**Hand-over note: folding crop-spraying drone**

I visited a farm-equipment maker that sells through rural dealers. Its customers spray small, steep or wet fields where a tractor cannot go. It wants a battery hexacopter for spraying that folds for transport, 600 a year.

What it has to do:

- Carry 16 L of spray and put it out in 8 minutes or less, in passes about 5 m wide from 2 to 4 m up. Working pressure is 3.5 bar. No dripping when spraying stops.
- Fly 12 minutes loaded, at an average of 4.5 kW and 44.4 V.
- Run on two packs that the dealers already stock: 22.2 V, 22 Ah, 206 x 92 x 68 mm, 2.45 kg each. They are changed in the field without tools.
- Take the usual flat-fan tips with a 15 mm flange.
- Fold by hand, by one person without tools, to fit 1,200 x 1,200 mm and 650 mm high in a pick-up.
- Weigh no more than 25 kg with packs and an empty tank, so that two people can lift it.
- Come down under control, with a full tank, if one motor stops.
- Survive a 3 g landing with a full tank.
- Stand dust, rain, pesticides and rinsing after each day.

Dealers repair these themselves, so an arm or a motor must come off without stripping the aircraft.

The works cost should stay under €2,800 without packs. Rival machines are bought on price, and the maker will give up some lightness for it.

The maker has a general works with machining, welding, sheet and tube work, finishing and electronics assembly. Its regular suppliers cover castings, forgings, extrusions, composites, rubber, springs, printed parts and all common plastics processes.

The designer's answer:

**Thrust, and what it does to an arm**

I start from 20 kg empty and 16 kg of liquid. Hover takes 36 x 9.81 / 6 = 59 N per rotor. If a motor stops, its opposite must be throttled back, and four rotors carry 88 N each. I choose a bought direct-drive outrunner with 147 N peak thrust. Its torque is 2.1 N m in loaded hover against 2.4 rated. With four rotors working it rises to about 2.1 x 88 / 59 = 3.1 N m, above the rating but under the 5 N m peak, so it is for landing only.

A 30 inch propeller keeps the disc loading low. Motors 825 mm from the centre stand 825 mm from each other, which leaves 63 mm between discs.

Full thrust bends the arm most where it leaves the hub clamp: 147 N x 0.68 m = 100 N m. A 40 mm tube with a 1.5 mm wall has a section modulus of 1,683 mm³, so it sees 59 MPa. Carbon tube is the obvious alternative. It would save about 0.8 kg over six arms, but the cost aim counts for more than that and the mass limit has room. I take 6061-T6 aluminium for tubes and hub plates.

Each arm root sits between two die-cast half clamps, held between two 2 mm plates. The plates' middles are 50 mm apart, so the root moment becomes about 2.1 kN in each plate. Cast pegs carry it, because the M4 bolts have more play in their holes than the pegs. At 7,200 half clamps a year a die pays. The plates are laser-cut and need no tool.

**Folding six arms round one another**

Arms that fold down would swing the side nozzles in between the legs, 120 mm above the ground, among mud and hoses, so I fold them sideways about vertical pins. Six hinges at radius R form a hexagon with sides of length R. The outer arm with its motor guard, 895 - R, must fit along one side, so R must be at least 448 mm. I use 455 mm. The outer arm is then 370 mm long, and a folded blade of 349 mm from its pivot ends short of the hinge pin. A fold of 113 degrees keeps the guard about 10 mm off the next arm. The folded aircraft measures about 1,090 x 1,050 mm over the guards.

An external latch would be cheaper, but it adds lugs that catch, and its play grows at the motor. I put fork and tongue inside a fluted union nut. It screws onto the fork with M45 x 1.5, and its lip draws the tongue against the fork's end faces. Two disc springs on the pin give friction to hold a folded arm. The pin sits 14 mm to one side, so the leads pass through an 18 mm bore beside it. Fork and tongue are turned and milled, then bonded and riveted into the tubes.

At the tip, a die-cast pan holds the potted speed controller, carries the motor and forms half of a tube clamp. With 3,600 a year, one casting is cheaper than a machined bracket and a separate box. The blades are moulded in PA6-GF30, and swing on steel bushes between PTFE washers.

**Sixteen litres between four legs**

A tank above the hub would raise the liquid and the aircraft's height. I hang it under the hub, between legs that lean out 20 degrees. Its deck is 330 mm above the ground, and the canopy's highest point is at about 570 mm.

The tank is rotationally moulded polyethylene holding 17 L to the brim. Blow moulding gives a closer part, but its mould is hard to pay off over 600 tanks. The price is a size that may vary by 1%. Every sheet part screwed to the tank therefore has slots that point to the middle of its screw pattern. Flanged brass inserts sit in blind pockets, so no screw opens a leak path.

Liquid, packs, pump and the tank itself weigh about 230 N. Ledges under the tank's flanks rest on two bent shelves, so faces carry this weight and the tank's screws only keep it in place. In a 3 g landing each shelf takes 345 N. At its inner edge, 45 mm from the bend, that gives 345 x 45 / 180 = 86 MPa in 3 mm sheet.

The same landing puts 36 x 9.81 x 3 / 4 = 265 N on each leg. The lever to the socket's mouth is 131 mm, and without help a 20 x 1.5 mm tube would see about 93 MPa. Each leg would also bring 265 N x 163 mm = 43 N m into the 2 mm lower plate, which is too weak for it. So two aluminium bars, 20 x 3 mm, are bolted across the tops of the skids and keep the legs from splaying. Each takes a pull of 43 N m / 0.447 m = 96 N, about 2 MPa at its bolt holes. As they are only pulled, they need not be tubes.

The packs lie side by side on the rear of the tank's deck, each under its own strap. Inside the hub they would be shaded but slow to change. On the deck they come out to the rear, at the cost of pulling the balance aft: 4.9 kg x 98 mm / 36 kg is 13 mm full, and 24 mm empty. The motors must trim that.

**Getting spray out, and keeping it out of the hub**

Four 110 degree tips at 0.6 L/min each, at 3 bar, give 2.4 L/min and empty the tank in 6.7 minutes. They hang on rods under the two side motors and the two at the filler end. A separate boom would widen the folded package. A three-lug bayonet cap with a keyed slot locks in three positions, and on each arm one of them sets the fan across the flight. Bought diaphragm valves shut at the nozzles when pressure falls.

Liquid runs through strainer, pump, flow meter and hoses on the legs and under the arms. None passes through the hub. Two 4 AWG leads enter the hub by its floor. A heavy-copper board feeds six keyed arm plugs through a fuse each, and the avionics sit on a deck above. The compass is under a tank shelf, away from the heavy currents.

**Building and repairing it**

The lower plate, lower shell and leg sockets come first, then half clamps and top plate with slack bolts. Each finished arm slides in, is clocked by one screw, clamped and plugged in. Legs, shelves, skids and cross bars follow, then the tank with pump and battery tray already fitted. Nozzles, canopy, propellers and packs go on last. A dealer changes an arm by lifting canopy and deck, unplugging its leads and any hose, removing its clocking screw and slackening four bolts. The motor has its own plug and four screws from below, two of them behind the guard, which comes off first.

**What holds, and what I still have to prove**

- 16 L: met, 17 L to the brim. Under 8 minutes: 6.7 by the tips' rating; flow through valves and hoses at 3.5 bar is to be tested.
- 5 m pass and no dripping: to be tested in rotor wash.
- 44.4 V, the stocked packs and tool-free changing: met, with two 22.2 V packs in series, held by straps and plugged by hand. Standard tips: met, the cap has a 15.2 mm pocket for their 15 mm flange.
- 12 minutes at 4.5 kW: missed with a tank kept full, otherwise to be tested. At 36 kg, take-off hover draws 105 A x 44.4 V = 4.66 kW, and 12 minutes of it would use 932 of 977 Wh. At 37.7 kg, my present estimate before cables and hoses, it would need about 1,000 Wh, more than the packs hold. The 12 minutes therefore depend on the tank emptying. Sprayed out evenly in 8 minutes, the same flight needs only about 615 Wh, as hover power falls with mass to the power 1.5. Is that enough for the buyer, or is a lighter, dearer frame wanted? To hover full at 4.5 kW it must take off at 36 x (4.5 / 4.66)^(2/3) = 35.2 kg, about 2.5 kg less than now, and carbon tubes save only 0.8 kg.
- Folded size: met, about 1,090 x 1,050 x 570 mm. Folding by hand: the sleeves unscrew without tools, but this is not shown until their catch, and the grip or lever that tightens them enough, are designed. Staying unfolded in flight: missed until each hinge sleeve has a catch.
- 25 kg: to be weighed. My estimate is 21.7 kg before cables, hoses and the sleeves' catches, so aluminium has already used up my 20 kg allowance and will cost flight time.
- One motor stopped: the thrust is there, 92 N per rotor at 37.7 kg against 147 N; control, especially in yaw, and the motors' heat at 3.3 N m are to be tested.
- 3 g landing: on both skids at once, legs, shelves and cross bars hold by calculation, each under 100 MPa against a yield of at least 160 MPa. One skid touching first is still to be worked out: the bars then keep only part of the moment out of the lower plate, which may need stiffening. The plate, sockets, tees, tank clamps and tank are to be tested.
- Dust, rain, pesticides and rinsing: to be tested. The hub's shells leave a 0.6 mm seam that only keeps off splashes, and drain gaps at the legs, so the power board inside first needs a coating, and the plugs and avionics need sealing.
- Arm and motor replacement: met. Beyond canopy, deck, guard, plugs and any hose, one screw and four slack bolts free an arm, and four screws a motor.
- Cost: not costed; the parts must be priced against the €2,800 before release. Aluminium tube, untooled sheet parts, the moulded tank and shared castings serve it.

The hinge worries me most. Some 5 N m by hand preloads it by only about 0.6 kN, while full thrust pulls on one edge with 54 N m / 0.043 m = 1.3 kN. Even in hover, 59 N x 0.37 m = 22 N m exceeds the 0.6 kN x 0.0215 m = 13 N m that keeps the faces together, so the joint will rock slightly within the sleeve. The sleeve needs a better grip or a built-in lever that gives at least 54 N m / 0.0215 m = 2.5 kN by hand; then play and wear need an endurance test. Only friction keeps the sleeve from unscrewing, which would let an arm fold in flight, so each sleeve needs a hand-worked catch. It must hold the sleeve wherever it comes tight: turning back to the next of its 18 flutes gives up as much as 0.08 mm of thread, and with it the preload. Still to be worked out is how the catch grips at any angle, does not shake loose itself and clears the next arm when folded. There is no main fuse, because a blown one would drop the aircraft. But a short in an arm could start a fire, so each arm has its own 80 A fuse on the power board, rated above the motor's peak of 52 A. It stops only one motor, provided that the flight controller and the other five ride out the voltage dip until it blows, which is to be tested. There is no wired stop either: the pilot disarms by radio, then pulls the main plug. Should the radio fail on the ground, the flight controller is set to cut the motors itself after 1 second without a signal, and nobody may reach under the blades until they stand still. Each aircraft is tried for this at the works, before its propellers go on.

**Arms that could fold in flight**

The sleeves' catch and their better grip or lever are not yet in the model that follows, and they hold up the release.

design.py (build123d, millimetres) builds the pieces and their assembly, and ends with product, the parts list, where each made piece names the folder of its shop programs. Its other words: bodies: what moves as one, the first standing still; joins: how the copies of a body hold; joints: a tree, each at 0 in the pose drawn; stops: copies that meet at the end of a range; springs: their two ends; cables: drawn only; order: each copy with the way it comes from, and how far; show: about six seconds of the product at work; bends: pressed aside as the other moves; carries: the load of its use; yearly: how many are made in a year; spec: the ratings, loads, sizes and flows of such a product; drives: what moves each axis; tools: tool points with their payload; balances: it walks, flies, swims or balances. Part 1 of 4:

FILE: design.py
"""Six-rotor folding crop sprayer, 16 L: 1650 mm motor diagonal, 30 inch propellers, 44.4 V."""

import math
from collections import namedtuple
from functools import cache

from build123d import *


# ---------------------------------------------------------------- layout
ARM_Z = 490  # arm axes and shell seam above the floor
ROTOR_R = 825
FOLD_R = 455
ARM_ANGLES = range(0, 360, 60)
SPRAY_ARMS = (0, 3, 4, 5)  # the side and cap-end arms carry nozzles
PROP_POSE = [(-2, 0, 3), (4, 4, -4), (-1, 11, -9), (4, 0, 0), (-4, 4, -5), (-4, -3, 3)]
TAP = {3: 0.5, 4: 0.7, 5: 0.8, 6: 1.0}  # metric coarse pitches
CLEAR = {3: 3.4, 4: 4.5, 5: 5.5, 6: 6.6}
SHUT_OFF = 3  # lean of the faces at which a mould's steel shuts on steel

# ---------------------------------------------------------------- hub shells
FACE_R, FACET_R = 160, 165  # arm faces and corner facets at the seam
SEAM = 0.3  # half the gap between the shells; they keep off splashes and drain at the legs
SHELL_DRAFT, SHELL_EDGE_R = 4, 4
CANOPY_WALL, LOWER_WALL = 1.6, 1.6  # formed from 2.5 mm sheet
CROWN_Z, DOME_R = 91, 258
BAND_DEPTH, BAND_HALF, BAND_LEAN = 10, 33, 23  # the sunken band; its half width is taken at the seam
ARM_HOLE_D = 46
CANOPY_SCREW_Z, CANOPY_WASHER_T = 12, 1
SQUEEZE = 0.15  # of flat rubber seals
SIDE_FACETS = (30, 150, 210, 330)
STATUS_Z, STATUS_D = -17, 8  # the status lamp in the tail facet
MAIN_PORT_D = 18  # the main leads leave by the floor; their plugs pass before the slit grommets go in
LINE_PORT, PORT_D = (-78, 26), 13  # the leads of pump and compass leave by the floor in the same way
LEG_HOLE_D = 30
RING_D, RING_LIP, RING_GROOVE, RING_INNER_D, RING_BORE = 54, 3, 4, 51, 39.1
RING_R = FACE_R - 1.6  # middle of the ring's groove

# ---------------------------------------------------------------- hub frame
PLATE_T, PLATE_Z = 2, 24  # PLATE_Z: the plates' inner faces
PLATE_FACE_R, LOWER_FACET_R, TOP_FACET_R, TOP_PLATE_L, OPENING_R = 148, 158, 154, 290, 78
SEAT_R, SEAT_L, SEAT_W, SEAT_WALL, SEAT_BOSS_D = 124, 44, 62, 2.5, 10
SEAT_BOLTS = [(x, y) for x in (-15, 15) for y in (-25.5, 25.5)]
SEAT_PEGS, PEG_D, PEG_H, PEG_HOLE = [(-15, 0), (15, 0)], 5, 1.8, 5.2  # cast pegs pass the arm's moment into the plates
SEAT_KEY, SEAT_KEY_Y, SEAT_LEAD_IN = (12, 4), 27, (1, 3)  # each half has a key, and a window for the other's
CLINCH = {3: (4.2, 6.3, 1.5), 4: (5.4, 7.9, 2)}  # self-clinching nuts: hole, body, height
SPLIT = 0.5  # half the gap that the seats close
DOG_BOSS_D, DOG_HOLE = 8, 4.2  # a screw from above clocks each arm; with it out and four bolts slack, the arm pulls out
LEAD_D, LEAD_BEND_R, TIE_W, TIE_T = 9.5, 29, 3.6, 1.2  # 4 AWG
SPACER_L = 20
SPACERS = [(88, 0), (0, 135), (-88, 0), (0, -135)]
FLOOR_Z = -(PLATE_Z + PLATE_T + SPACER_L + LOWER_WALL)
LEAD_TIE_Z = FLOOR_Z + LOWER_WALL + 2 + TIE_W / 2  # just above the grommets
DECK_T, DECK_POST_L, DECK_W, DECK_L = 1.5, 12, 170, 186
DECK_Z = PLATE_Z + PLATE_T + DECK_POST_L
DECK_POSTS = [(x, y) for x in (-66, 66) for y in (-62, 62)]
DECK_PORTS, DECK_PORT_D = [(-48, 17), (48, 17)], 22
BRACKET_T, BRACKET_W, BRACKET_FOOT, BRACKET_DROP, BRACKET_BEND_R = 2, 20, 26, 22, 2
BRACKET_SCREW_R, BRACKET_SCREW_Y = 143, 5
BOARD_R, BOARD_T, BOARD_POST_L = 56, 2.4, 10  # BOARD_R: to the flats
BOARD_Z = -PLATE_Z + BOARD_POST_L
BOARD_POSTS = [(x, y) for x in (-45, 45) for y in (-26, 26)]
MAIN_PADS, MAIN_PAD_D = [(-12, 20), (12, 20)], 6.8
ARM_PIN_R, ARM_PIN_Y, ARM_PIN_D = 40.7, 3.6, 2.7  # the legs of an XT60PW
AUX_SOCKETS, AUX_PIN_X, AUX_PIN_D = [(-24, 2), (24, 2)], 2.5, 1.8  # pump, power module
ARM_FUSE, ARM_FUSE_R = (10, 12, 5), 40  # between the arm sockets, inside the board's screws

# ---------------------------------------------------------------- arms
TUBE_D, TUBE_WALL, TUBE_ROOT_R = 40, 1.5, 100
HINGE_D, HINGE_BORE, PIN_Y, PIN_D, PIN_L = 43, 18, 14, 5, 26  # the bore passes an XT60 plug
BORE_FLARE, SLOT_LEAD_IN = 1.5, 0.5  # chamfers where the leads leave the bore, and where the tongue enters the fork
FOLD_SPRING, FOLD_SPRING_SEAT = (10, 5.2, 0.5, 0.75), (10.2, 1)  # two nested disc springs, 530 N: 1.3 N m keep an arm folded
FOLD_ANGLE = 113  # the motor's guard then stands 10 mm off the next arm
KNUCKLE_R = HINGE_D / 2 - PIN_Y
STOP_Y, KNUCKLE_ROOM = -4, 0.4  # the open stop bears from here away from the pin, and the fork's knuckle turns clear of the tongue
SLOT_W, TONGUE_W = 12.1, 12
SLOT_X = -KNUCKLE_R * math.tan(math.radians(FOLD_ANGLE / 2))  # the slot's floor stops the fold
SPIGOT_D, SPIGOT_BORE, SPIGOT_L = 36.7, 33, (40, 52)  # of fork and tongue
LOCK_D, LOCK_PITCH, LOCK_X = 45, 1.5, (-21, -12)  # M45 x 1.5 on the fork
RELIEF_D, RELIEF_W = 42.9, 2.5  # the thread's relief is the groove of the O-ring
LOCK_RING = (42.5, 1.5)  # squeezed a fifth by the sleeve's mouth: it seals, and its drag resists the sleeve's working loose but does not lock it; the catch is still missing
COLLAR_D, COLLAR_X, COLLAR_END_X, FLANGE_X = 46, -36, -26, 23
CONE_X = 17.5  # the sleeve pulls on this 45 degree shoulder of the tongue
FORK_FLOOR_X, TONGUE_FLOOR_X = -15, 15
SLEEVE_D, SLEEVE_X, SLEEVE_NOSE = 50, (-25, 23), (1.2, 4)
SLEEVE_MOUTH_D, SLEEVE_THREAD_X, SLEEVE_BORE, SLEEVE_LIP_D = 45.3, (-20.5, -10), 43.4, 40.8
FLUTES, FLUTE_W, FLUTE_DEPTH = 18, 3.6, 1
SLEEVE_TRAVEL = 40
RIVET_D, RIVET_HEAD_D, RIVET_HOLES = 4, 8.4, (4.1, 4.5)  # the holes in spigot and tube
RIVET_X = (-60, SLEEVE_X[1] + SLEEVE_TRAVEL + RIVET_HEAD_D / 2)  # the outer heads stop the unscrewed sleeve
TUBE_END_X = -47  # from the motor's axis
BUNG_X, BUNG_T, BUNG_D = -57, 8, 38  # foam closes the tube's end
BUNG_SLOT, BUNG_SLOT_Z, BUNG_LEAD_Y = (12, 4.5), -8, (-3.7, 0.9, 4.5)  # the three leads pass side by side
HOSE_D, HOSE_TAIL_D, ARM_TIE_X = 8, 6, (-125, 115, 245)  # clear hose is tied under the arms, and hangs free under the fold

# ---------------------------------------------------------------- power unit, from the motor's axis on the arm's axis
PAN_D, PAN_WALL, PAN_Z, CAST_DRAFT = 88, 2.5, (-23.5, 6), 1.5
CRADLE_X, CRADLE_WALL, CRADLE_STUD_X = -100, 3, -72
STUD_D, STUD_H, STUD_HOLE = 5, 1.5, 5.2  # cast studs clock the mount on its tube
LUG_L, LUG_W, LUG_T = 26, 64, 5.7
LUG_SPLIT = 0.3  # half the gap: it stays open with the screws at 0.7 N m; overtightened, the lugs' tips meet before the castings crack
LUG_SCREWS = [(x, y) for x in (-92, -82) for y in (-26, 26)]
LUG_RIBS, LUG_RIB_T = (-98.2, -76.2), 3
DRAINS, DRAIN_D = [(0, -36), (0, 36)], 3
MOTOR_SCREWS = [(x, y) for x in (-21, 21) for y in (-29, 29)]
POST_D, POST_BORE, POST_TOP = 12, 8, 3.2
GUARD_SCREWS, DROP_SCREWS, BOSS_D, BOSS_H = [(35, -11), (35, 11)], [(x, y) for x in (-8, 8) for y in (-25, 25)], 7, 3
LAMP_X, LAMP_D, LAMP_H, LAMP_STEM_D = -31, 18, 12, 6
ESC_SIZE, ESC_X = (52, 40, 16), 3
MR60, PHASE_AT, PHASE_PITCH = (20.5, 8.2, 13), (-7, -9.5), 6  # the motor's plug, in its socket on top of the controller
PHASE_SLOT_AT, PHASE_SLOT, PHASE_D = (-4, 21), (13, 6), 3.5  # the motor's leads enter its base here
BELL_D, BELL_Z, BELL_HUB_Z, BASE_T, SHAFT_D, PILOT_D = 90, (12, 40), 30.5, 5, 12, 8
STATOR_D, STATOR_Z, STATOR_SLOTS, MAGNETS = 81, (14.5, 34.5), 36, 40
BEARING_D, BEARING_W, BEARING_Z = 24, 6, (9, 23)  # 6901
GUARD_R, GUARD_TOP_Z, GUARD_T, GUARD_BAND = (56, 66), 32, 4.5, 8  # inside radius at foot and rim
GUARD_BARS, GUARD_BAR_W, GUARD_HUB_R = range(-60, 61, 30), (5.4, 6.6), (31, 42)
PIVOT_R, CLAMP_W, CLAMP_T, CLAMP_BLOCK, CLAMP_PLATE_T = 32, 30, 8, 36, 3
CLAMP_SCREWS = [(x, y) for x in (-10, 10) for y in (-9, 9)]
ROOT_T, ROOT_W, ROOT_L, ROOT_HOLE = 6, 27, 15, 10.2
WASHER_D, WASHER_T = 22, 0.5
BUSH_D, BUSH_BORE, BUSH_SEAT = 9.95, 6.2, (10, 1)  # the bolt clamps a steel bush
BLADE_SPRING, BLADE_SPRING_ROOM = (20, 10.2, 0.5, 1.15), 0.7  # a disc spring, 240 N: 0.2 N m of drag on the blade
CLAMP_H = CLAMP_T + ROOT_T + 2 * WASHER_T + BLADE_SPRING_ROOM
BUSH_L = CLAMP_H - CLAMP_T + BUSH_SEAT[1]
BLADE_Z = BELL_Z[1] + CLAMP_T + WASHER_T + ROOT_T / 2
BLADE_SWING = 92  # the neck meets the clamp's block
BLADE_ROWS = [  # from the pivot: leading edge, chord, pitch angle, thickness, edge thickness, rise
    (ROOT_L, ROOT_W / 2, ROOT_W, 0, ROOT_T, ROOT_T, 0),
    (27, 16, 35, 7, 5.8, 3.6, 0.6),
    (45, 22, 54, 18, 5.4, 1.4, 2),
    (68, 24, 63, 21, 5, 1, 2),
    (98, 24, 63, 18, 4.6, 1, 2.5),
    (148, 22, 56, 14, 4, 1, 4),
    (208, 19, 47, 11, 3.3, 1, 6),
    (268, 16, 37, 9, 2.7, 1, 8),
    (328, 12, 28, 7, 2.1, 1, 10),
    (349, 10, 25, 6.5, 1.8, 1, 11),
]
BLADE_TIP_R = 16

# ---------------------------------------------------------------- nozzle drops
DROP_D, DROP_WALL, DROP_SOCKET_D, DROP_SOCKET_L, DROP_SEAT_L = 15, 1, 20, 66, 16
DROP_FLANGE, DROP_FLANGE_T = (25, 59), 4.5
DROP_WINDOW = (8, 48)  # width at its foot, and height; the hose comes in here
NOZZLE_Z = -226  # the anti-drip valve's axis
NOZZLE_SEAT_Z, NOZZLE_TOP_Z, NOZZLE_END_Z, NOZZLE_NECK_D, NOZZLE_STEM_D = 15, 31, -35, 12, 16
NOZZLE_SCREW_Z, NOZZLE_SCREW_Y = 23, -15.4
INLET_D, INLET_L, INLET_THREAD, INLET_THREAD_L = 10.4, 15, 6, 4.5  # a push-in fitting inside the rod
VALVE_X, VALVE_PORT_D, VALVE_THREAD_D, VALVE_PITCH, VALVE_TAP_L = -22, 21, 16, 1, 7.5
VALVE_SEAT_X, VALVE_FLOOR_X, VALVE_FEED_Z, VALVE_LIFT = -9, -4.5, 4.1, 1.5
VALVE_SHOULDER_X, VALVE_CHAMBER_D = -10, 11  # the diaphragm's rim is clamped on this shoulder
DIAPHRAGM_D, DIAPHRAGM_T, DIAPHRAGM_SQUEEZE = 14.6, 1, 0.2
VALVE_SPRING_D, VALVE_SPRING_WIRE, VALVE_SPRING_X = 5.5, 0.5, (-33, -19)  # 20 free, 3.3 N as fitted
TIP_D, TIP_T, TIP_NOSE_D, TIP_FLATS = 15, 2, 12.4, 10  # the standard flanged flat-fan tip
SEAL_T, SEAL_SQUEEZE = 2.5, 0.5
NOZZLE_CAP_D, NOZZLE_CAP_BORE, NOZZLE_CAP_H, NOZZLE_CAP_FLOOR, NOZZLE_WING = 25.5, 22, 15.5, 2.5, 32
# three bayonet lugs: on each arm, one of the cap's three places sets the fan across the flight
BAYONET_ANGLES, BAYONET_TURN, BAYONET_LUG_ARC, BAYONET_Z, BAYONET_R = (0, 120, 240), 60, 30, (-32, -29), (8.7, 10.8)
BAYONET_RAMP = [(-16, 0), (0, 0), (16, 0), (19, -0.25), (22, -0.25), (44, 0.95)]  # the underside of a ledge: angle, height over the lug
BAYONET_STOP = -28
UNION_AT, UNION_SLOPE, UNION_L, UNION_D = (-52, 0, -47), 20, 36, 13
DROP_TOP_Z = PAN_Z[0] - DROP_SOCKET_L + DROP_SEAT_L
DROP_L = DROP_TOP_Z - NOZZLE_Z - NOZZLE_SEAT_Z

# ---------------------------------------------------------------- landing gear
SKID_X, SKID_D, SKID_L, GEAR_WALL = 284, 18, 510, 1.5
FOAM_D, FOAM_L, FOAM_Y = 34, 95, (-177, 0, 177)
SKID_Z, FOAM_WALL = FOAM_D / 2, (FOAM_D - SKID_D) / 2 + 0.2  # the foam grips the skid
END_CAP_D, END_CAP_L = 21, 24
CROSS_BAR, CROSS_BAR_Y = (20, 3), 106  # width and thickness; between tees and foam, the bars keep the legs from splaying
LEG_D, LEG_Y, LEG_LEAN = 20, 65, 20
SIN_LEAN, COS_LEAN = math.sin(math.radians(LEG_LEAN)), math.cos(math.radians(LEG_LEAN))
LEG_SPAN = (ARM_Z - PLATE_Z - PLATE_T - SKID_Z) / COS_LEAN  # skid axis to the lower plate, along the leg
LEG_TOP_X = SKID_X - LEG_SPAN * SIN_LEAN
SOCKET_L, SOCKET_D, SOCKET_SEAT, SOCKET_BOLT, SOCKET_FLANGE_T = 92, (27, 24.4), 14, 78, 5.3
SOCKET_FLANGE = [(16, -9), (16, 9), (3, 27), (-9, 27), (-31, 6), (-31, -6), (-9, -27), (3, -27)]
SOCKET_SCREWS = [(-3, -21), (-3, 21), (-24, 0)]
SOCKET_PEGS, SOCKET_PEG_D, SOCKET_PEG_TAPER = [(-14, -11), (-14, 11)], 6, 22  # steep enough to leave the die
SOCKET_BORE, SOCKET_LEAD_IN = 20.2, 0.6  # takes drawn tube at its largest
TEE_RUN_D, TEE_RUN_L, TEE_BRANCH_D, TEE_FLOOR, TEE_H, TEE_SCREW_Z, TEE_PAD = 24, 34, 25, 11.5, 42, 29, 12.6
TEE_KNEE_R, TEE_BLEND_R = 8, 1.5  # the branch draws in to the run, and is blended into it
LEG_L = LEG_SPAN - SOCKET_SEAT - TEE_FLOOR
COLLAR_Z = 268  # tank clamps
CLAMP_AT = (COLLAR_Z - SKID_Z) / COS_LEAN
LEG_CLAMP_L, LEG_CLAMP_R, LEG_CLAMP_FOOT, LEG_CLAMP_SCREW_Y = 18, 13, (35, 6), 13
EAR_X, EAR_T, EAR_GAP, EAR_SCREW_X = 22, 5, 2, 17
SHELF_T, SHELF_L, SHELF_RISE, SHELF_EDGE_X, SHELF_BEND_R = 3, 200, 10, 143, 4  # SHELF_RISE: above the clamps' screws
SHELF_WINDOW, SHELF_RAIL = 80, 16  # the window runs across the bend, and leaves a rail on each side
LEAD_TIE_AT, HOSE_TIE_AT, MANIFOLD_AT, MANIFOLD_ARM = 335, 205, 352, 19  # along the legs
COMPASS, COMPASS_AT = (22, 22, 8), (-163, -57)  # under the left shelf, away from the heavy currents

# ---------------------------------------------------------------- tank, from the middle of its deck
TANK_Z, TANK_WALL, TANK_EDGE_R, TANK_HOLLOW_R, TANK_DEPTH, TANK_GAP = 330, 3, 11, 6, 165, 1
INSERT_D, INSERT_L, INSERT_POCKET = 6, 10, 12  # melted into blind moulded pockets: the wall stays whole behind them
INSERT_HEAD_D, INSERT_HEAD_T, INSERT_RECESS_R = 10, 1, 0.5  # flush in a recess; the slotted sheet bears on it, so that its screw cannot draw the insert out
TANK_SLOT = (9, 5.8)  # each points at the middle of its pattern: the tank stays centred, and may come out or grow 1% off size
TANK_WASHER_D, TANK_WASHER_BORE, TANK_WASHER_T = 15, 5.3, 1  # ISO 7093 M5, over the slots
TANK_SIDE_X = SKID_X - ((TANK_Z - SKID_Z) * SIN_LEAN + LEG_CLAMP_R + SHELF_T + TANK_GAP) / COS_LEAN
LEDGE_X, LEDGE_Z, LEDGE_DRAFT = 139, -96, 5  # a ledge under each flank lies on a shelf
LEDGE_SCREWS = [(x, y) for x in (155, -155) for y in (-80, 80)]
POCKET_W, POCKET_Y, POCKET_DEPTH, POCKET_DRAFT = 56, 168, 24, 10  # a finger pocket in the tail
TANK_FACES = [  # a point of each face, the way it looks in plan, and how far it looks up; each has its mirror image
    ((TANK_SIDE_X, 0, 0), 0, LEG_LEAN),  # flank, along the legs
    ((184, 0, -88), 0, -51),  # funnel
    ((0, -108, 0), -90, 75),  # sloping nose
    ((0, -257, -45), -90, 0),
    ((0, -257, -58), -90, -60),
    ((140, -257, -45), -18, 8),  # nose corners
    ((0, 192, 0), 90, 30),  # tail
    ((0, 214, -56), 90, -36),
    ((132, 210, -45), 35, 8),  # tail corners
]
GROOVE_X, GROOVE_Y, GROOVE_R, GROOVE_DEPTH = (-96, -48, 0, 48, 96), -60, 22, 5  # from GROOVE_Y to the tail
NECK_Y, NECK_D, NECK_TOP, NECK_BORE = -192, 100, 18, 78
MOUTH_D, NECK_SPIGOT_D = 84, 83.6  # the threaded neck is spin-welded into this hole
NECK_PITCH, NECK_TURNS, NECK_GROOVE_Z, NECK_GROOVE_W, NECK_ROOT_D, NECK_RUN_OUT_D = 5, 3, 3.7, 3.1, 97, 16
THREAD_CHAMFER = 1.5  # at 45 degrees: the threads of neck and cap run out into it, and end without a feather edge
CAP_ROOT_D, CAP_MOUTH_L, CAP_TURNS, CAP_THREAD_START = 100.9, 7, 2.5, -60
CAP_D, CAP_BORE, CAP_H, CAP_WALL, CAP_RIBS, CAP_RIB_D = 106, 97.7, 22, 2.5, 24, 4.2
GASKET_T, GASKET_SQUEEZE, GASKET_GRIP = 3, 1, 0.35  # it is pushed past the thread and stays in the cap
VENT_SPAN, VENT_D, VENT_T, VENT_STEM_D, VENT_TURN = 48, 18, 2.5, 6, -48
OUTLET_Y, OUTLET_HOLE_D, OUTLET_STEM_D = -40, 20, 14
BATTERY, BATTERY_X, BATTERY_Y, BATTERY_PAD_T = (92, 206, 68), (-47.5, 47.5), 98, 2  # side by side: each comes out to the rear by itself
TRAY_T, TRAY_BEND_R, TRAY_LIP_H, LINER_T = 2, 2, 12, 1  # foam tape lines the lips
LONG_LIP, SHORT_LIP, SHORT_LIP_X, TRAY_EAR_W = 58, 22, 77, 22  # a long lip on each side, and two short ones at each end
TRAY_SCREWS = [(x, y) for x in (-122, 122) for y in (BATTERY_Y - 65, BATTERY_Y + 65)]
STRAP_W, STRAP_T = 20, 1.5
STRAP_SLOT, STRAP_TAB = (STRAP_W + 0.4, STRAP_T + 1), (30, 13)
MAIN_PLUG_D, MAIN_PLUG_L = 16, 56
PUMP_PLATE, PUMP_PLATE_Y, PUMP_PLATE_T = (164, 124), 62, 4
PUMP_PLATE_SCREWS = [(x, y) for x in (-50, 50) for y in (12, 112)]
PUMP_Y, PUMP_AXIS, PUMP_FEET = 28, 27, [(x, y) for x in (-31, 31) for y in (42, 68)]
FOOT_T = 4.5  # of pump and flow meter
METER_AT, METER_FEET = (66, 58), [(-10, -22), (10, 22)]
BATTERY_Z = TANK_Z + TRAY_T + BATTERY_PAD_T
BATTERY_TOP = BATTERY_Z + BATTERY[2]
PUMP_Z = TANK_Z - TANK_DEPTH - PUMP_PLATE_T

# ---------------------------------------------------------------- modelling aids
ON_FLOOR = (Align.CENTER, Align.CENTER, Align.MIN)
HANGING = (Align.CENTER, Align.CENTER, Align.MAX)
UP, DOWN = (0, 0, 1), (0, 0, -1)
Drilled = namedtuple("Drilled", "at along d depth tap ream", defaults=(0, 0))


def tan(degrees):
    return math.tan(math.radians(degrees))


def polar(r, degrees):
    return r * math.cos(math.radians(degrees)), r * math.sin(math.radians(degrees))


def outline(points, plane=Plane.XY, corner=0):
    """A closed outline on a plane, with its corners rounded."""
    with BuildSketch(plane) as sketch:
        Polygon(*points, align=None)
        if corner:
            fillet(sketch.vertices(), corner)
    return sketch.sketch


def turned(points):
    """Half a section through the Z axis, from (radius, z)."""
    return outline(points, Plane.XZ)


def rounded(width, length, corner, at=(0, 0, 0)):
    with BuildSketch(Plane(origin=at)) as sketch:
        RectangleRounded(width, length, corner)
    return sketch.sketch


def sector(r0, r1, start, end, z=0):
    """A piece of a ring, between two angles."""
    with BuildSketch(Plane.XY.offset(z)) as piece:
        Circle(r1)
        Circle(r0, mode=Mode.SUBTRACT)
        Polygon((0, 0), polar(2 * r1, start), polar(2 * r1, end), align=None, mode=Mode.INTERSECT)
    return piece.sketch


def tank_slots(places, middle=(0, 0)):
    """Slots for screws that go into the tank; it shrinks and grows along them."""
    with BuildSketch(mode=Mode.PRIVATE) as slots:
        for x, y in places:
            with Locations((x, y)):
                SlotOverall(*TANK_SLOT, rotation=math.degrees(math.atan2(y - middle[1], x - middle[0])))
    return slots.sketch


def twelve_sided(face_r, facet_r):
    """Corners of an outline with six faces toward the arms and six facets between them."""
    half = (facet_r - face_r * math.cos(math.radians(30))) * 2
    r, a = math.hypot(face_r, half), math.degrees(math.atan2(half, face_r))
    return [polar(r, arm + side * a) for arm in ARM_ANGLES for side in (-1, 1)]


def drafted(d, z0, z1, draft, at=(0, 0), mode=Mode.ADD):
    """A round boss or core pin, d across at z0, that narrows toward z1."""
    end = d / 2 - abs(z1 - z0) * tan(draft)
    with Locations(Plane(origin=(*at, z0), z_dir=UP if z1 > z0 else DOWN)):
        Cone(d / 2, end, abs(z1 - z0), align=ON_FLOOR, mode=mode)


def rod(d, at, along, length, mode=Mode.ADD):
    with Locations(Plane(origin=at, z_dir=along)):
        Cylinder(d / 2, length, align=ON_FLOOR, mode=mode)


def sharp_edges(part):
    """The edges at which two faces meet in a kink."""
    normals = {edge: [face.normal_at(edge @ 0.5) for face in part.faces() if edge in face.edges()] for edge in part.edges()}
    return [edge for edge, (a, b) in normals.items() if a.dot(b) < 0.999]


def drill(holes):
    """Cuts drilled holes; tapped ones at their major diameter."""
    for hole in holes:
        rod(hole.tap or hole.ream or hole.d, hole.at, hole.along, hole.depth, Mode.SUBTRACT)


def tapped(at, along, size, depth):
    return Drilled(tuple(at), tuple(along), size - TAP[size], depth, size)


def thread(d, pitch, start, end, male=False):
    return {"male": male, "d": d, "pitch": pitch, "from": list(start), "to": list(end)}


def wound(section, turns, start=0):
    """A section from (radius, z), wound up a right-hand helix of the filler's pitch from an angle on, half a turn at a time."""
    with BuildPart(mode=Mode.PRIVATE) as half_turn:
        sweep(turned(section), Edge.make_helix(NECK_PITCH, NECK_PITCH / 2, section[0][0], center=(0, 0, section[0][1])), is_frenet=True)
    return [Pos(0, 0, k * NECK_PITCH / 2) * Rot(0, 0, start + 180 * k) * half_turn.part for k in range(round(2 * turns))]


def between(rows, x):
    """The row at x, on smooth curves through the given rows that never overshoot them."""
    rates = [[(v - u) / (b[0] - a[0]) for u, v in zip(a, b)] for a, b in zip(rows, rows[1:])]
    slopes = [rates[0], *([2 * p * q / (p + q) if p * q > 0 else 0 for p, q in zip(a, b)] for a, b in zip(rates, rates[1:])), rates[-1]]
    k = max(i for i, row in enumerate(rows[:-1]) if row[0] <= x)
    h = rows[k + 1][0] - rows[k][0]
    t = (x - rows[k][0]) / h
    return [(1 + 2 * t) * (1 - t) ** 2 * a + t * (1 - t) ** 2 * h * p + t * t * (3 - 2 * t) * b + t * t * (t - 1) * h * q
            for a, b, p, q in zip(rows[k], rows[k + 1], slopes[k], slopes[k + 1])]


def facet(angle, z):
    """The outside of a shell's corner facet at height z; its normal looks out."""
    lean = math.copysign(SHELL_DRAFT, z)
    return Plane(origin=(*polar(FACET_R - z * tan(lean), angle), z), x_dir=(*polar(1, angle + 90), 0), z_dir=(*polar(1, angle), tan(lean)))


def leg(side, y, s):
    """A leg's frame at s above the skid's axis: Z up the leg, X outward."""
    return Pos(side * SKID_X, y, SKID_Z) * Rot(0, 0, 0 if side > 0 else 180) * Rot(0, -LEG_LEAN, 0) * Pos(0, 0, s)


# ================================================================ hub
def shell_wall(inset, z0, z1):
    """The twelve-sided wall's outlines at two heights on one side of the seam."""
    way = 1 if z0 + z1 > 0 else -1
    back = [inset / math.cos(math.radians(SHELL_DRAFT)) + way * z * tan(SHELL_DRAFT) for z in (z0, z1)]
    return [outline(twelve_sided(FACE_R - b, FACET_R - b), Plane.XY.offset(z)) for b, z in zip(back, (z0, z1))]


@cache
def canopy_form(inset=0, rim=SEAM):
    """The canopy as a solid, inset from its outside: twelve walls, a dome and the sunken band."""
    centre = Plane(origin=(0, 0, CROWN_Z - DOME_R), z_dir=(0, 1, 0), x_dir=DOWN)
    with BuildPart() as band:
        half = BAND_HALF + inset / math.cos(math.radians(BAND_LEAN))
        wide = half + 2 * CROWN_Z * tan(BAND_LEAN)
        extrude(outline([(-half, 0), (half, 0), (wide, 2 * CROWN_Z), (-wide, 2 * CROWN_Z)], Plane.XZ), FACET_R + 10, both=True)
        with Locations(centre):
            Sphere(DOME_R - BAND_DEPTH - inset, mode=Mode.SUBTRACT)
        fillet(band.edges().filter_by(lambda e: e.length > 2 * FACET_R + 21), SHELL_EDGE_R + inset)
    with BuildPart() as form:
        loft(shell_wall(inset, rim, CROWN_Z + 5), ruled=True)
        with Locations(centre):
            Sphere(DOME_R - inset, mode=Mode.INTERSECT)
        add(band.part, mode=Mode.SUBTRACT)
        blended = [e for e in form.edges() if e.length > FACET_R and (e @ 0.5 - centre.origin).length < DOME_R - inset - 1]
        fillet([e for e in form.edges() if e.bounding_box().max.Z > rim + 1 and e not in blended], SHELL_EDGE_R - inset)
    return form.part


@cache
def lower_form(inset=0, rim=-SEAM):
    """The lower shell as a solid, inset from its outside."""
    with BuildPart() as form:
        loft(shell_wall(inset, rim, FLOOR_Z + inset), ruled=True)
        fillet([e for e in form.edges() if e.bounding_box().min.Z < rim - 1], SHELL_EDGE_R - inset)
    return form.part


ARM_HOLES = [Drilled((*polar(FACE_R + 1, a), 0), (*polar(-1, a), 0), ARM_HOLE_D, 10) for a in ARM_ANGLES]
CANOPY_HOLES = [Drilled(tuple(p.origin), tuple(-p.z_dir), CLEAR[3], 5) for p in (facet(a, CANOPY_SCREW_Z) for a in SIDE_FACETS)]
STATUS_SEAT = facet(90, STATUS_Z)
LEG_HOLE_X = LEG_TOP_X + (SPACER_L + LOWER_WALL / 2) * tan(LEG_LEAN)
LOWER_HOLES = [
    Drilled(tuple(STATUS_SEAT.origin), tuple(-STATUS_SEAT.z_dir), STATUS_D, 8),
    *(Drilled((x, y, FLOOR_Z), UP, CLEAR[3], 5) for x, y in SPACERS),
    *(Drilled((x, y, FLOOR_Z), UP, MAIN_PORT_D, 9) for x, y in MAIN_PADS),
    Drilled((*LINE_PORT, FLOOR_Z), UP, PORT_D, 8),
    *(Drilled((sx * LEG_HOLE_X, sy * LEG_Y, FLOOR_Z), UP, LEG_HOLE_D, 12) for sx in (-1, 1) for sy in (-1, 1)),
]


def make_canopy():
    with BuildPart() as canopy:
        add(canopy_form())
        add(canopy_form(CANOPY_WALL, -1), mode=Mode.SUBTRACT)
        drill(ARM_HOLES + CANOPY_HOLES)
    return canopy.part


def make_lower_shell():
    with BuildPart() as shell:
        add(lower_form())
        add(lower_form(LOWER_WALL, 1), mode=Mode.SUBTRACT)
        drill(ARM_HOLES + LOWER_HOLES)
    return shell.part


def make_arm_ring():
    """Rubber ring that seals an arm in the shells; Z points along the arm."""
    bore, groove, g = RING_BORE / 2, ARM_HOLE_D / 2, RING_GROOVE / 2
    with BuildPart() as ring:
        revolve(turned([(bore, -g - 2), (RING_INNER_D / 2, -g - 2), (RING_INNER_D / 2, -g), (groove, -g), (groove, g), (RING_D / 2, g),
                        (RING_D / 2, g + RING_LIP - 1), (RING_D / 2 - 2, g + RING_LIP), (bore, g + RING_LIP)]))
    return ring.part


SEAT_HOLES, SEAT_PEG_HOLES = ([tuple(Vector(SEAT_R + x, y).rotate(Axis.Z, a))[:2] for a in ARM_ANGLES for x, y in places] for places in (SEAT_BOLTS, SEAT_PEGS))
SOCKET_HOLES, SOCKET_PEG_HOLES = ([(sx * (LEG_TOP_X + x), sy * LEG_Y + y) for sx in (1, -1) for sy in (-1, 1) for x, y in places] for places in (SOCKET_SCREWS, SOCKET_PEGS))
BRACKET_HOLES = [tuple(Vector(BRACKET_SCREW_R, y).rotate(Axis.Z, a))[:2] for a in SIDE_FACETS for y in (-BRACKET_SCREW_Y, BRACKET_SCREW_Y)]


def make_lower_plate():
    with BuildPart() as plate:
        with BuildSketch():
            add(outline(twelve_sided(PLATE_FACE_R, LOWER_FACET_R), corner=10))
            with Locations(SEAT_HOLES):
                Circle(CLINCH[4][0] / 2, mode=Mode.SUBTRACT)
            with Locations(SOCKET_HOLES):
                Circle(CLEAR[4] / 2, mode=Mode.SUBTRACT)
            with Locations(SPACERS + BOARD_POSTS):
                Circle(CLEAR[3] / 2, mode=Mode.SUBTRACT)
            with Locations(SEAT_PEG_HOLES):
                Circle(PEG_HOLE / 2, mode=Mode.SUBTRACT)
            with Locations(SOCKET_PEG_HOLES):
                Circle(SOCKET_PEG_D / 2 + 0.1, mode=Mode.SUBTRACT)
            with Locations(LINE_PORT):
                Circle(PORT_D / 2, mode=Mode.SUBTRACT)
            Circle(36, mode=Mode.SUBTRACT)  # the main leads pass here
            with Locations((0, 96), (0, -96)):
                Circle(22, mode=Mode.SUBTRACT)
        extrude(amount=PLATE_T)
    return plate.part


def make_top_plate():
    with BuildPart() as plate:
        with BuildSketch():
            add(outline(twelve_sided(PLATE_FACE_R, TOP_FACET_R), corner=10))
            Rectangle(2 * FACET_R, TOP_PLATE_L, mode=Mode.INTERSECT)
            add(outline(twelve_sided(OPENING_R, OPENING_R), corner=10), mode=Mode.SUBTRACT)  # the plugs are reached here
            with Locations(SEAT_HOLES + [polar(SEAT_R, a) for a in ARM_ANGLES]):
                Circle(CLEAR[4] / 2, mode=Mode.SUBTRACT)
            with Locations(SEAT_PEG_HOLES):
                Circle(PEG_HOLE / 2, mode=Mode.SUBTRACT)
            with Locations(BRACKET_HOLES):
                Circle(CLINCH[3][0] / 2, mode=Mode.SUBTRACT)
            with Locations(DECK_POSTS):
                Circle(CLEAR[3] / 2, mode=Mode.SUBTRACT)
            with PolarLocations(114, 6, 30):
                Circle(16, mode=Mode.SUBTRACT)  # lightening
        extrude(amount=PLATE_T)
    return plate.part


def make_deck():
    w, l, c = DECK_W / 2, DECK_L / 2, 36
    with BuildPart() as deck:
        with BuildSketch():
            add(outline([(sx * x, sy * y) for sx, sy, way in ((1, 1, 1), (-1, 1, -1), (-1, -1, 1), (1, -1, -1)) for x, y in [(w, l - c), (w - c, l)][::way]], corner=8))
            with Locations(DECK_POSTS):
                Circle(CLEAR[3] / 2, mode=Mode.SUBTRACT)
            with Locations(DECK_PORTS):
                Circle(DECK_PORT_D / 2, mode=Mode.SUBTRACT)
        extrude(amount=DECK_T)
    return deck.part


# the bracket's origin is under its foot, where the planes of the foot and of the canopy's inside meet
BRACKET_Z = PLATE_Z + PLATE_T
BRACKET_R = FACET_R - BRACKET_Z * tan(SHELL_DRAFT) - CANOPY_WALL / math.cos(math.radians(SHELL_DRAFT))
BRACKET_FACE = Plane(origin=(0, 0, 0), x_dir=(0, 1, 0), z_dir=(1, 0, tan(SHELL_DRAFT)))
BRACKET_NUT = [Drilled(((BRACKET_Z - CANOPY_SCREW_Z + CANOPY_WALL * tan(SHELL_DRAFT)) * tan(SHELL_DRAFT), 0,
                        CANOPY_SCREW_Z - BRACKET_Z - CANOPY_WALL * math.sin(math.radians(SHELL_DRAFT))), tuple(-BRACKET_FACE.z_dir), CLINCH[3][0], BRACKET_T + 3)]


def make_canopy_bracket():
    lean, t = tan(SHELL_DRAFT), BRACKET_T
    toe = BRACKET_FACE.from_local_coords((0, -BRACKET_DROP, 0))
    heel = toe - BRACKET_FACE.z_dir * t
    knee_x = -t / math.cos(math.radians(SHELL_DRAFT))
    with BuildPart() as bracket:
        with BuildSketch(Plane.XZ) as side:
            Polygon((-BRACKET_FOOT, 0), (knee_x, 0), (heel.X, heel.Z), (toe.X, toe.Z), (-t * lean, t), (-BRACKET_FOOT, t), align=None)
            fillet(side.vertices().sort_by_distance((knee_x, 0))[0], BRACKET_BEND_R)
            fillet(side.vertices().sort_by_distance((0, 2 * t))[0], BRACKET_BEND_R + t)
        extrude(amount=BRACKET_W / 2, both=True)
        drill([Drilled((BRACKET_SCREW_R - BRACKET_R, y, t), DOWN, CLEAR[3], t) for y in (-BRACKET_SCREW_Y, BRACKET_SCREW_Y)] + BRACKET_NUT)
    return bracket.part


SEAT_TAPS = [tapped((0, 0, PLATE_Z), DOWN, 4, PLATE_Z - TUBE_D / 2 + 3)]


SEAT_BORE = [(-SEAT_L, 0), (-SEAT_L, TUBE_D / 2), (SEAT_L / 2 - SEAT_LEAD_IN[1], TUBE_D / 2), (SEAT_L / 2, TUBE_D / 2 + SEAT_LEAD_IN[0]),
             (SEAT_L, TUBE_D / 2 + SEAT_LEAD_IN[0]), (SEAT_L, 0)]  # flared at the outer end, where the arm slides in


def make_arm_seat(drilled=True):
    """Half a clamp for an arm's root, on the tube's axis; two grip the tube between the plates."""
    with BuildPart() as seat:
        with Locations(Plane.YZ):
            Cylinder(TUBE_D / 2 + SEAT_WALL, SEAT_L + 2)
        with Locations((0, 0, SPLIT)):
            Box(SEAT_L + 2, SEAT_W + 2, SEAT_WALL, align=ON_FLOOR)
        for x, y in SEAT_BOLTS:
            drafted(SEAT_BOSS_D, SPLIT, PLATE_Z, 1, (x, y))
            if y > 0:  # a rib from boss to boss bears on the plate
                extrude(outline([(x - 1.7, SPLIT), (x + 1.7, SPLIT), (x + 1.1, PLATE_Z), (x - 1.1, PLATE_Z)], Plane.XZ), y, both=True)
        drafted(DOG_BOSS_D + 0.4, TUBE_D / 2, PLATE_Z, 3)
        for at in SEAT_PEGS:
            drafted(PEG_D + 2.6, TUBE_D / 2, PLATE_Z, 3, at)
            drafted(PEG_D, PLATE_Z, PLATE_Z + PEG_H, 3, at)
        extrude(rounded(SEAT_L, SEAT_W, 4, (0, 0, SPLIT)), PLATE_Z + PEG_H, taper=1, mode=Mode.INTERSECT)
        revolve(outline(SEAT_BORE), Axis.X, mode=Mode.SUBTRACT)
        extrude(rounded(*SEAT_KEY, 1, (0, SEAT_KEY_Y, SPLIT)), -2 * SPLIT - SEAT_WALL, taper=3)
        extrude(rounded(*(size + 0.1 for size in SEAT_KEY), 1, (0, -SEAT_KEY_Y, SPLIT)), SEAT_WALL, taper=3, mode=Mode.SUBTRACT)
        for at in SEAT_BOLTS:
            drafted(5.7, SPLIT, PLATE_Z, 1.5, at, Mode.SUBTRACT)
        if drilled:
            drill(SEAT_TAPS)
    return seat.part


BOARD_OUTLINE = [polar(BOARD_R / math.cos(math.radians(30)), a + 30) for a in ARM_ANGLES]


def make_power_board():
    """Heavy-copper board that shares the battery among six arms, the pump and the power module."""
    with BuildPart() as board:
        with BuildSketch():
            Polygon(*BOARD_OUTLINE, align=None)
            with Locations(BOARD_POSTS):
                Circle(1.6, mode=Mode.SUBTRACT)
            with Locations(MAIN_PADS):
                Circle(MAIN_PAD_D / 2, mode=Mode.SUBTRACT)
            with PolarLocations(ARM_PIN_R, len(ARM_ANGLES)), Locations((0, -ARM_PIN_Y), (0, ARM_PIN_Y)):
                Circle(ARM_PIN_D / 2, mode=Mode.SUBTRACT)
            with Locations(AUX_SOCKETS), Locations((-AUX_PIN_X, 0), (AUX_PIN_X, 0)):
                Circle(AUX_PIN_D / 2, mode=Mode.SUBTRACT)
        extrude(amount=BOARD_T)
    return board.part


# ================================================================ arms
def arm_tube(start, end, holes):
    with BuildPart() as tube:
        with BuildSketch(Plane.YZ.offset(start)):
            Circle(TUBE_D / 2)
            Circle(TUBE_D / 2 - TUBE_WALL, mode=Mode.SUBTRACT)
        extrude(amount=end - start)
        drill(holes)
    return tube.part


def radial(x, d, ways=(1, -1)):
    return [Drilled((x, 0, way * TUBE_D / 2), (0, 0, -way), d, 3 + d / 2) for way in ways]


# both tubes and both hinge halves have their origin on the arm's axis, level with the hinge pin
MOTOR_X = ROTOR_R - FOLD_R
INNER_TUBE = (TUBE_ROOT_R - FOLD_R, COLLAR_X, radial(SEAT_R - FOLD_R, DOG_HOLE, [1]) + radial(RIVET_X[0], RIVET_HOLES[1]))
OUTER_TUBE = (FLANGE_X, MOTOR_X + TUBE_END_X, radial(RIVET_X[1], RIVET_HOLES[1]) + radial(MOTOR_X + CRADLE_STUD_X, STUD_HOLE))


def make_inner_tube():
    return arm_tube(*INNER_TUBE)


def make_outer_tube():
    return arm_tube(*OUTER_TUBE)


def make_tube_bung():
    # a knife slit leads to the slot; left out
    with BuildPart() as bung:
        with BuildSketch():
            Circle(BUNG_D / 2)
            with Locations((0, BUNG_SLOT_Z)):
                SlotOverall(*BUNG_SLOT, mode=Mode.SUBTRACT)
        extrude(amount=BUNG_T)
    return bung.part


PRESS, RUNNING = -0.03, 0.03  # reamer sizes, under and over a dowel pin
FORK_END, TONGUE_END = COLLAR_X - SPIGOT_L[0], FLANGE_X + SPIGOT_L[1]
LEAD_IN = 0.6
RELIEF_X = LOCK_X[0] - RELIEF_W
FORK_SPIGOT = [  # x, radius
    (FORK_END, SPIGOT_D / 2 - LEAD_IN), (FORK_END + LEAD_IN, SPIGOT_D / 2), (COLLAR_X, SPIGOT_D / 2), (COLLAR_X, TUBE_D / 2 + 1), (COLLAR_X + 4, COLLAR_D / 2)]
FORK_RELIEF = [(RELIEF_X, LOCK_D / 2), (RELIEF_X, RELIEF_D / 2), (LOCK_X[0], RELIEF_D / 2), (LOCK_X[0], LOCK_D / 2)]
FORK_HEAD = [(LOCK_X[1] - 1, LOCK_D / 2), (LOCK_X[1], HINGE_D / 2), (KNUCKLE_R - LEAD_IN, HINGE_D / 2), (KNUCKLE_R, HINGE_D / 2 - LEAD_IN)]
FORK_COLLAR = [(COLLAR_END_X, COLLAR_D / 2), (COLLAR_END_X, LOCK_D / 2)]
FORK_BORE = [(KNUCKLE_R, HINGE_BORE / 2 + BORE_FLARE), (SLOT_X, HINGE_BORE / 2 + BORE_FLARE), (SLOT_X - BORE_FLARE, HINGE_BORE / 2)]
TONGUE_PROFILE = [
    (CONE_X, HINGE_D / 2), (CONE_X + (HINGE_D - TUBE_D) / 2, TUBE_D / 2), (FLANGE_X, TUBE_D / 2), (FLANGE_X, SPIGOT_D / 2),
    (TONGUE_END - LEAD_IN, SPIGOT_D / 2), (TONGUE_END, SPIGOT_D / 2 - LEAD_IN)]
TONGUE_BORE = [(-KNUCKLE_R, HINGE_BORE / 2 + BORE_FLARE), (BORE_FLARE - KNUCKLE_R, HINGE_BORE / 2)]
SLEEVE_MOUTH = [(SLEEVE_X[0], SLEEVE_MOUTH_D / 2 + 0.4), (SLEEVE_X[0] + 1.2, SLEEVE_MOUTH_D / 2), (SLEEVE_THREAD_X[0], SLEEVE_MOUTH_D / 2)]
SLEEVE_LIP = [(CONE_X - (SLEEVE_BORE - HINGE_D) / 2, SLEEVE_BORE / 2), (CONE_X + (HINGE_D - SLEEVE_LIP_D) / 2, SLEEVE_LIP_D / 2), (SLEEVE_X[1], SLEEVE_LIP_D / 2)]
# the tongue's shoulder: square to the arm, relieved toward the pin, then cut back on the side that it folds to
SHOULDER = [(KNUCKLE_R, -HINGE_D), (KNUCKLE_R, STOP_Y),
            (KNUCKLE_R + KNUCKLE_ROOM, PIN_Y - KNUCKLE_R * tan((FOLD_ANGLE - 90) / 2) + KNUCKLE_ROOM / tan(FOLD_ANGLE - 90)),
            (KNUCKLE_R / math.cos(math.radians(FOLD_ANGLE - 90)) + 2 * KNUCKLE_R * tan(FOLD_ANGLE - 90), PIN_Y + 2 * KNUCKLE_R)]


def knuckle_corner(way):
    """What is cut away to round one side of a hinge half about the pin."""
    with BuildSketch() as corner:
        with Locations((0, PIN_Y)):
            Rectangle(2 * KNUCKLE_R, 2 * KNUCKLE_R, align=(Align.MIN if way > 0 else Align.MAX, Align.MIN))
            Circle(KNUCKLE_R + 0.001, mode=Mode.SUBTRACT)
    return corner.sketch


FORK_HOLES = [Drilled((0, PIN_Y, HINGE_D / 2), DOWN, PIN_D - 0.2, HINGE_D, 0, PIN_D + PRESS), *radial(RIVET_X[0], RIVET_HOLES[0])]
TONGUE_HOLES = [Drilled((0, PIN_Y, TONGUE_W / 2), DOWN, PIN_D - 0.2, TONGUE_W + 3, 0, PIN_D + RUNNING), *radial(RIVET_X[1], RIVET_HOLES[0])]


def make_hinge_fork():
    half, (end, lead) = SLOT_W / 2, (KNUCKLE_R, SLOT_LEAD_IN)
    with BuildPart() as fork:
        revolve(outline(FORK_SPIGOT + FORK_COLLAR + FORK_RELIEF + FORK_HEAD + FORK_BORE
                        + [(FORK_FLOOR_X, HINGE_BORE / 2), (FORK_FLOOR_X, SPIGOT_BORE / 2), (FORK_END, SPIGOT_BORE / 2)]), Axis.X)
        slot = [(SLOT_X, half), (end - lead, half), (end + lead, half + 2 * lead)]
        extrude(outline(slot + [(x, -z) for x, z in slot[::-1]], Plane.XZ), HINGE_D, both=True, mode=Mode.SUBTRACT)
        extrude(knuckle_corner(1), HINGE_D, both=True, mode=Mode.SUBTRACT)
        drill(FORK_HOLES)
    return fork.part


def make_hinge_tongue():
    with BuildPart() as tongue:
        revolve(outline([(-KNUCKLE_R, HINGE_D / 2), *TONGUE_PROFILE, (TONGUE_END, SPIGOT_BORE / 2), (TONGUE_FLOOR_X, SPIGOT_BORE / 2),
                         (TONGUE_FLOOR_X, HINGE_BORE / 2), *TONGUE_BORE[::-1]]), Axis.X)
        cheek = SHOULDER + [(-HINGE_D, SHOULDER[-1][1]), (-HINGE_D, -HINGE_D)]
        for way in (1, -1):
            extrude(outline(cheek, Plane.XY.offset(way * TONGUE_W / 2)), HINGE_D, dir=(0, 0, way), mode=Mode.SUBTRACT)
        extrude(knuckle_corner(-1), HINGE_D, both=True, mode=Mode.SUBTRACT)
        rod(FOLD_SPRING_SEAT[0], (0, PIN_Y, TONGUE_W / 2), DOWN, FOLD_SPRING_SEAT[1], Mode.SUBTRACT)
        drill(TONGUE_HOLES)
    return tongue.part


FLUTE = [(SLEEVE_D / 2 - FLUTE_DEPTH, -FLUTE_W / 2 + 0.6), (SLEEVE_D / 2 + FLUTE_DEPTH, -FLUTE_W / 2 - 0.6),
         (SLEEVE_D / 2 + FLUTE_DEPTH, FLUTE_W / 2 + 0.6), (SLEEVE_D / 2 - FLUTE_DEPTH, FLUTE_W / 2 - 0.6)]


def sleeve_section():
    with BuildSketch() as section:
        Circle(SLEEVE_D / 2)
        with PolarLocations(0, FLUTES):
            Polygon(*FLUTE, align=None, mode=Mode.SUBTRACT)
    return section.sketch

def make_lock_sleeve():
    """Fluted union nut: it screws on the fork, and its lip draws the tongue against the fork's end faces. Z points along the arm."""
    (z0, z1), (cut, run), r = SLEEVE_X, SLEEVE_NOSE, SLEEVE_D / 2
    bore = [*SLEEVE_MOUTH, *((z, LOCK_D / 2) for z in SLEEVE_THREAD_X), (SLEEVE_THREAD_X[1], SLEEVE_BORE / 2), *SLEEVE_LIP]
    with BuildPart() as sleeve:
        revolve(turned([(r - cut, z0), (r + cut, z0 + 2 * run), (r + cut, z1 - 2 * run), (r - cut, z1), *((r, z) for z, r in bore[::-1])]))
        extrude(sleeve_section(), SLEEVE_D, both=True, mode=Mode.INTERSECT)
    return sleeve.part


# ================================================================ power unit
def cradle(way):
    """Half a tube clamp with its ribbed screw lugs, above (1) or below (-1) the arm's axis."""
    with BuildPart() as ribs:
        for x in LUG_RIBS:
            extrude(rounded(LUG_RIB_T, LUG_W, 1, (x, 0, way * LUG_SPLIT)), way * TUBE_D / 2, taper=2)
        gusset = [(LUG_W / 2 - 2, 0), (LUG_W / 2 - 2, way * (LUG_T - 0.5)), (TUBE_D / 4, way * TUBE_D / 2)]
        extrude(outline(gusset + [(-y, z) for y, z in gusset[::-1]], Plane.YZ), -2 * CRADLE_X, both=True, mode=Mode.INTERSECT)
    with BuildPart() as half:
        rod(TUBE_D + 2 * CRADLE_WALL, (CRADLE_X - 1, 0, 0), (1, 0, 0), -CRADLE_X - 20)
        extrude(rounded(LUG_L + 6, LUG_W, 2, (CRADLE_X + LUG_L / 2 - 3, 0, way * LUG_SPLIT)), way * LUG_T, taper=2)
        add(ribs.part)
        extrude(rounded(-2 * CRADLE_X, LUG_W + 1, 2, (0, 0, way * LUG_SPLIT)), way * TUBE_D, taper=CAST_DRAFT, mode=Mode.INTERSECT)
    return half.part


PAN_FLOOR_Z = PAN_Z[0] + PAN_WALL
MOUNT_HOLES = [
    *(tapped((x, y, -LUG_SPLIT), DOWN, 4, LUG_T + 3) for x, y in LUG_SCREWS),
    *(tapped((x, y, PAN_Z[0]), UP, 3, PAN_WALL + BOSS_H + 3) for x, y in GUARD_SCREWS + DROP_SCREWS),
    *(Drilled((x, y, PAN_Z[1]), DOWN, CLEAR[4], POST_TOP + 3) for x, y in MOTOR_SCREWS),
    *(Drilled((x, y, PAN_Z[0]), UP, DRAIN_D, PAN_WALL + 2) for x, y in DRAINS),
    Drilled((LAMP_X, 0, PAN_Z[0]), UP, LAMP_STEM_D, PAN_WALL + 3),
]
CAP_HOLES = [Drilled((x, y, LUG_SPLIT + LUG_T), DOWN, CLEAR[4], LUG_T + 3) for x, y in LUG_SCREWS]


def make_motor_mount(drilled=True):
    """A pan for the motor's controller, with the lower half of the tube clamp."""
    with BuildPart() as body:
        for z in PAN_Z:
            drafted(PAN_D, -LUG_SPLIT, z, CAST_DRAFT)
        fillet(body.edges().group_by(Axis.Z)[0], 2)
        add(cradle(-1))
    with BuildPart() as room:
        drafted(PAN_D - 2 * PAN_WALL + 0.5, PAN_Z[1], PAN_FLOOR_Z, CAST_DRAFT)
        fillet(room.edges().group_by(Axis.Z)[0], 1)
        rod(TUBE_D, (CRADLE_X - 1, 0, 0), (1, 0, 0), -CRADLE_X - 29)
        half = TUBE_D / 2 + 0.2
        extrude(outline([(-half, -LUG_SPLIT), (half, -LUG_SPLIT), (half + 0.6, PAN_Z[1] + 1), (-half - 0.6, PAN_Z[1] + 1)], Plane.YZ.offset(-30)), 20, dir=(-1, 0, 0))
        for at in MOTOR_SCREWS:
            with BuildSketch(Plane.XY.offset(PAN_FLOOR_Z)) as post:  # each post runs into the wall
                SlotCenterPoint(Vector(at) * 1.15, at, POST_D + 1.6)
            extrude(post.sketch, PAN_Z[1] - PAN_FLOOR_Z, taper=CAST_DRAFT, mode=Mode.SUBTRACT)
        for at in GUARD_SCREWS + DROP_SCREWS:
            drafted(BOSS_D, PAN_FLOOR_Z, PAN_FLOOR_Z + BOSS_H, 3, at, Mode.SUBTRACT)
    with BuildPart() as mount:
        add(body.part)
        add(room.part, mode=Mode.SUBTRACT)
        drafted(STUD_D, -TUBE_D / 2 - 1, STUD_H - TUBE_D / 2, 5, (CRADLE_STUD_X, 0))
        for at in MOTOR_SCREWS:
            drafted(POST_BORE + 1.4, PAN_Z[0], PAN_Z[1] - POST_TOP, CAST_DRAFT, at, Mode.SUBTRACT)
        if drilled:
            drill(MOUNT_HOLES)
    return mount.part


def make_mount_cap(drilled=True):
    with BuildPart() as cap:
        add(cradle(1))
        rod(TUBE_D, (CRADLE_X - 1, 0, 0), (1, 0, 0), -CRADLE_X, Mode.SUBTRACT)
        drafted(BELL_D + 3.2, TUBE_D, 0, CAST_DRAFT, mode=Mode.SUBTRACT)  # follows the motor's bell
        drafted(STUD_D, TUBE_D / 2 + 1, TUBE_D / 2 - STUD_H, 5, (CRADLE_STUD_X, 0))
        if drilled:
            drill(CAP_HOLES)
    return cap.part


GUARD_FOOT_Z = PAN_Z[0] - GUARD_T


def make_motor_guard():
    """An open cage round the outer side of the motor; its wall leans out so that it leaves the mould."""
    (r0, r1), z0, z1 = GUARD_R, GUARD_FOOT_Z, GUARD_TOP_Z
    sector = [(0, 0), polar(3 * r1, GUARD_BARS[0] - 1), (3 * r1, 0), polar(3 * r1, GUARD_BARS[-1] + 1)]
    with BuildPart() as wall:
        for angle in GUARD_BARS:
            foot, top = (w / 2 for w in GUARD_BAR_W)
            extrude(outline([(-foot, z0), (foot, z0), (top, z1), (-top, z1)], Plane.YZ.rotated((0, 0, angle))), 2 * r1, dir=(*polar(1, angle), 0))
        extrude(outline(sector, Plane.XY.offset(z1)), -GUARD_BAND)
        revolve(turned([(r0, z0), (r0 + GUARD_T, z0), (r1 + GUARD_T, z1), (r1, z1)]), mode=Mode.INTERSECT)
    with BuildPart() as guard:
        with BuildSketch(Plane.XY.offset(z0)):
            Circle(r0 + 2)
            Circle(r0 - 2.5, mode=Mode.SUBTRACT)
            Circle(GUARD_HUB_R[1])
            Polygon(*sector, align=None, mode=Mode.INTERSECT)
            with Locations([Rot(0, 0, a) for a in GUARD_BARS]):
                Rectangle(r0 + 2, GUARD_BAR_W[0] - 0.4, align=(Align.MIN, Align.CENTER))
            Circle(GUARD_HUB_R[0], mode=Mode.SUBTRACT)
            with Locations(GUARD_SCREWS):
                Circle(CLEAR[3] / 2, mode=Mode.SUBTRACT)
        extrude(amount=GUARD_T)
        revolve(turned([(0, z0), (r0, z0), (r1, z1), (0, z1)]), mode=Mode.INTERSECT)
        add(wall.part)
    return guard.part


PIVOTS = [(-PIVOT_R, 0), (PIVOT_R, 0)]


def make_clamp_base():
    with BuildPart() as base:
        with BuildSketch():
            SlotCenterToCenter(2 * PIVOT_R, CLAMP_W)
        extrude(amount=CLAMP_T)
        Box(CLAMP_BLOCK, CLAMP_W, CLAMP_H, align=ON_FLOOR)
        with Locations(Plane.XY.offset(CLAMP_H)):
            Hole(PILOT_D / 2)
            with Locations(CLAMP_SCREWS):
                Hole(CLEAR[4] / 2)
            with Locations(PIVOTS):
                Hole(3)  # M6
        for at in PIVOTS:
            rod(BUSH_SEAT[0], (*at, CLAMP_T), DOWN, BUSH_SEAT[1], Mode.SUBTRACT)
    return base.part


def make_clamp_plate():
    with BuildPart() as plate:
        with BuildSketch():
            SlotCenterToCenter(2 * PIVOT_R, CLAMP_W)
            SlotOverall(44, 4, mode=Mode.SUBTRACT)
            with Locations(CLAMP_SCREWS):
                Circle(CLEAR[4] / 2, mode=Mode.SUBTRACT)
            with Locations(PIVOTS):
                Circle(BUSH_BORE / 2, mode=Mode.SUBTRACT)
        extrude(amount=CLAMP_PLATE_T)
    return plate.part


def make_blade_bush():
    with BuildPart() as bush:
        revolve(turned([(BUSH_BORE / 2, 0), (BUSH_D / 2 - 0.3, 0), (BUSH_D / 2, 0.3), (BUSH_D / 2, BUSH_L - 0.3), (BUSH_D / 2 - 0.3, BUSH_L), (BUSH_BORE / 2, BUSH_L)]))
    return bush.part


BLADE_STATIONS = [BLADE_ROWS[0][0] + (BLADE_ROWS[-1][0] - BLADE_ROWS[0][0]) * k / 32 for k in range(33)]


def aerofoil(x, hand, side):
    """Points from the leading to the trailing edge at x: on the back (1), the camber line (0) or the face (-1)."""
    _, lead, chord, pitch, thick, edge, rise = between(BLADE_ROWS, x)
    points = []
    for u in (0, 0.06, 0.16, 0.3, 0.5, 0.7, 0.86, 1):
        swell = math.sin(math.pi * u ** 0.65)
        y = lead - u * chord * math.cos(math.radians(pitch))
        points.append((x, hand * y, rise + y * tan(pitch) + (thick - edge) * swell * (0.6 + side / 2) + side * edge / 2))
    return points
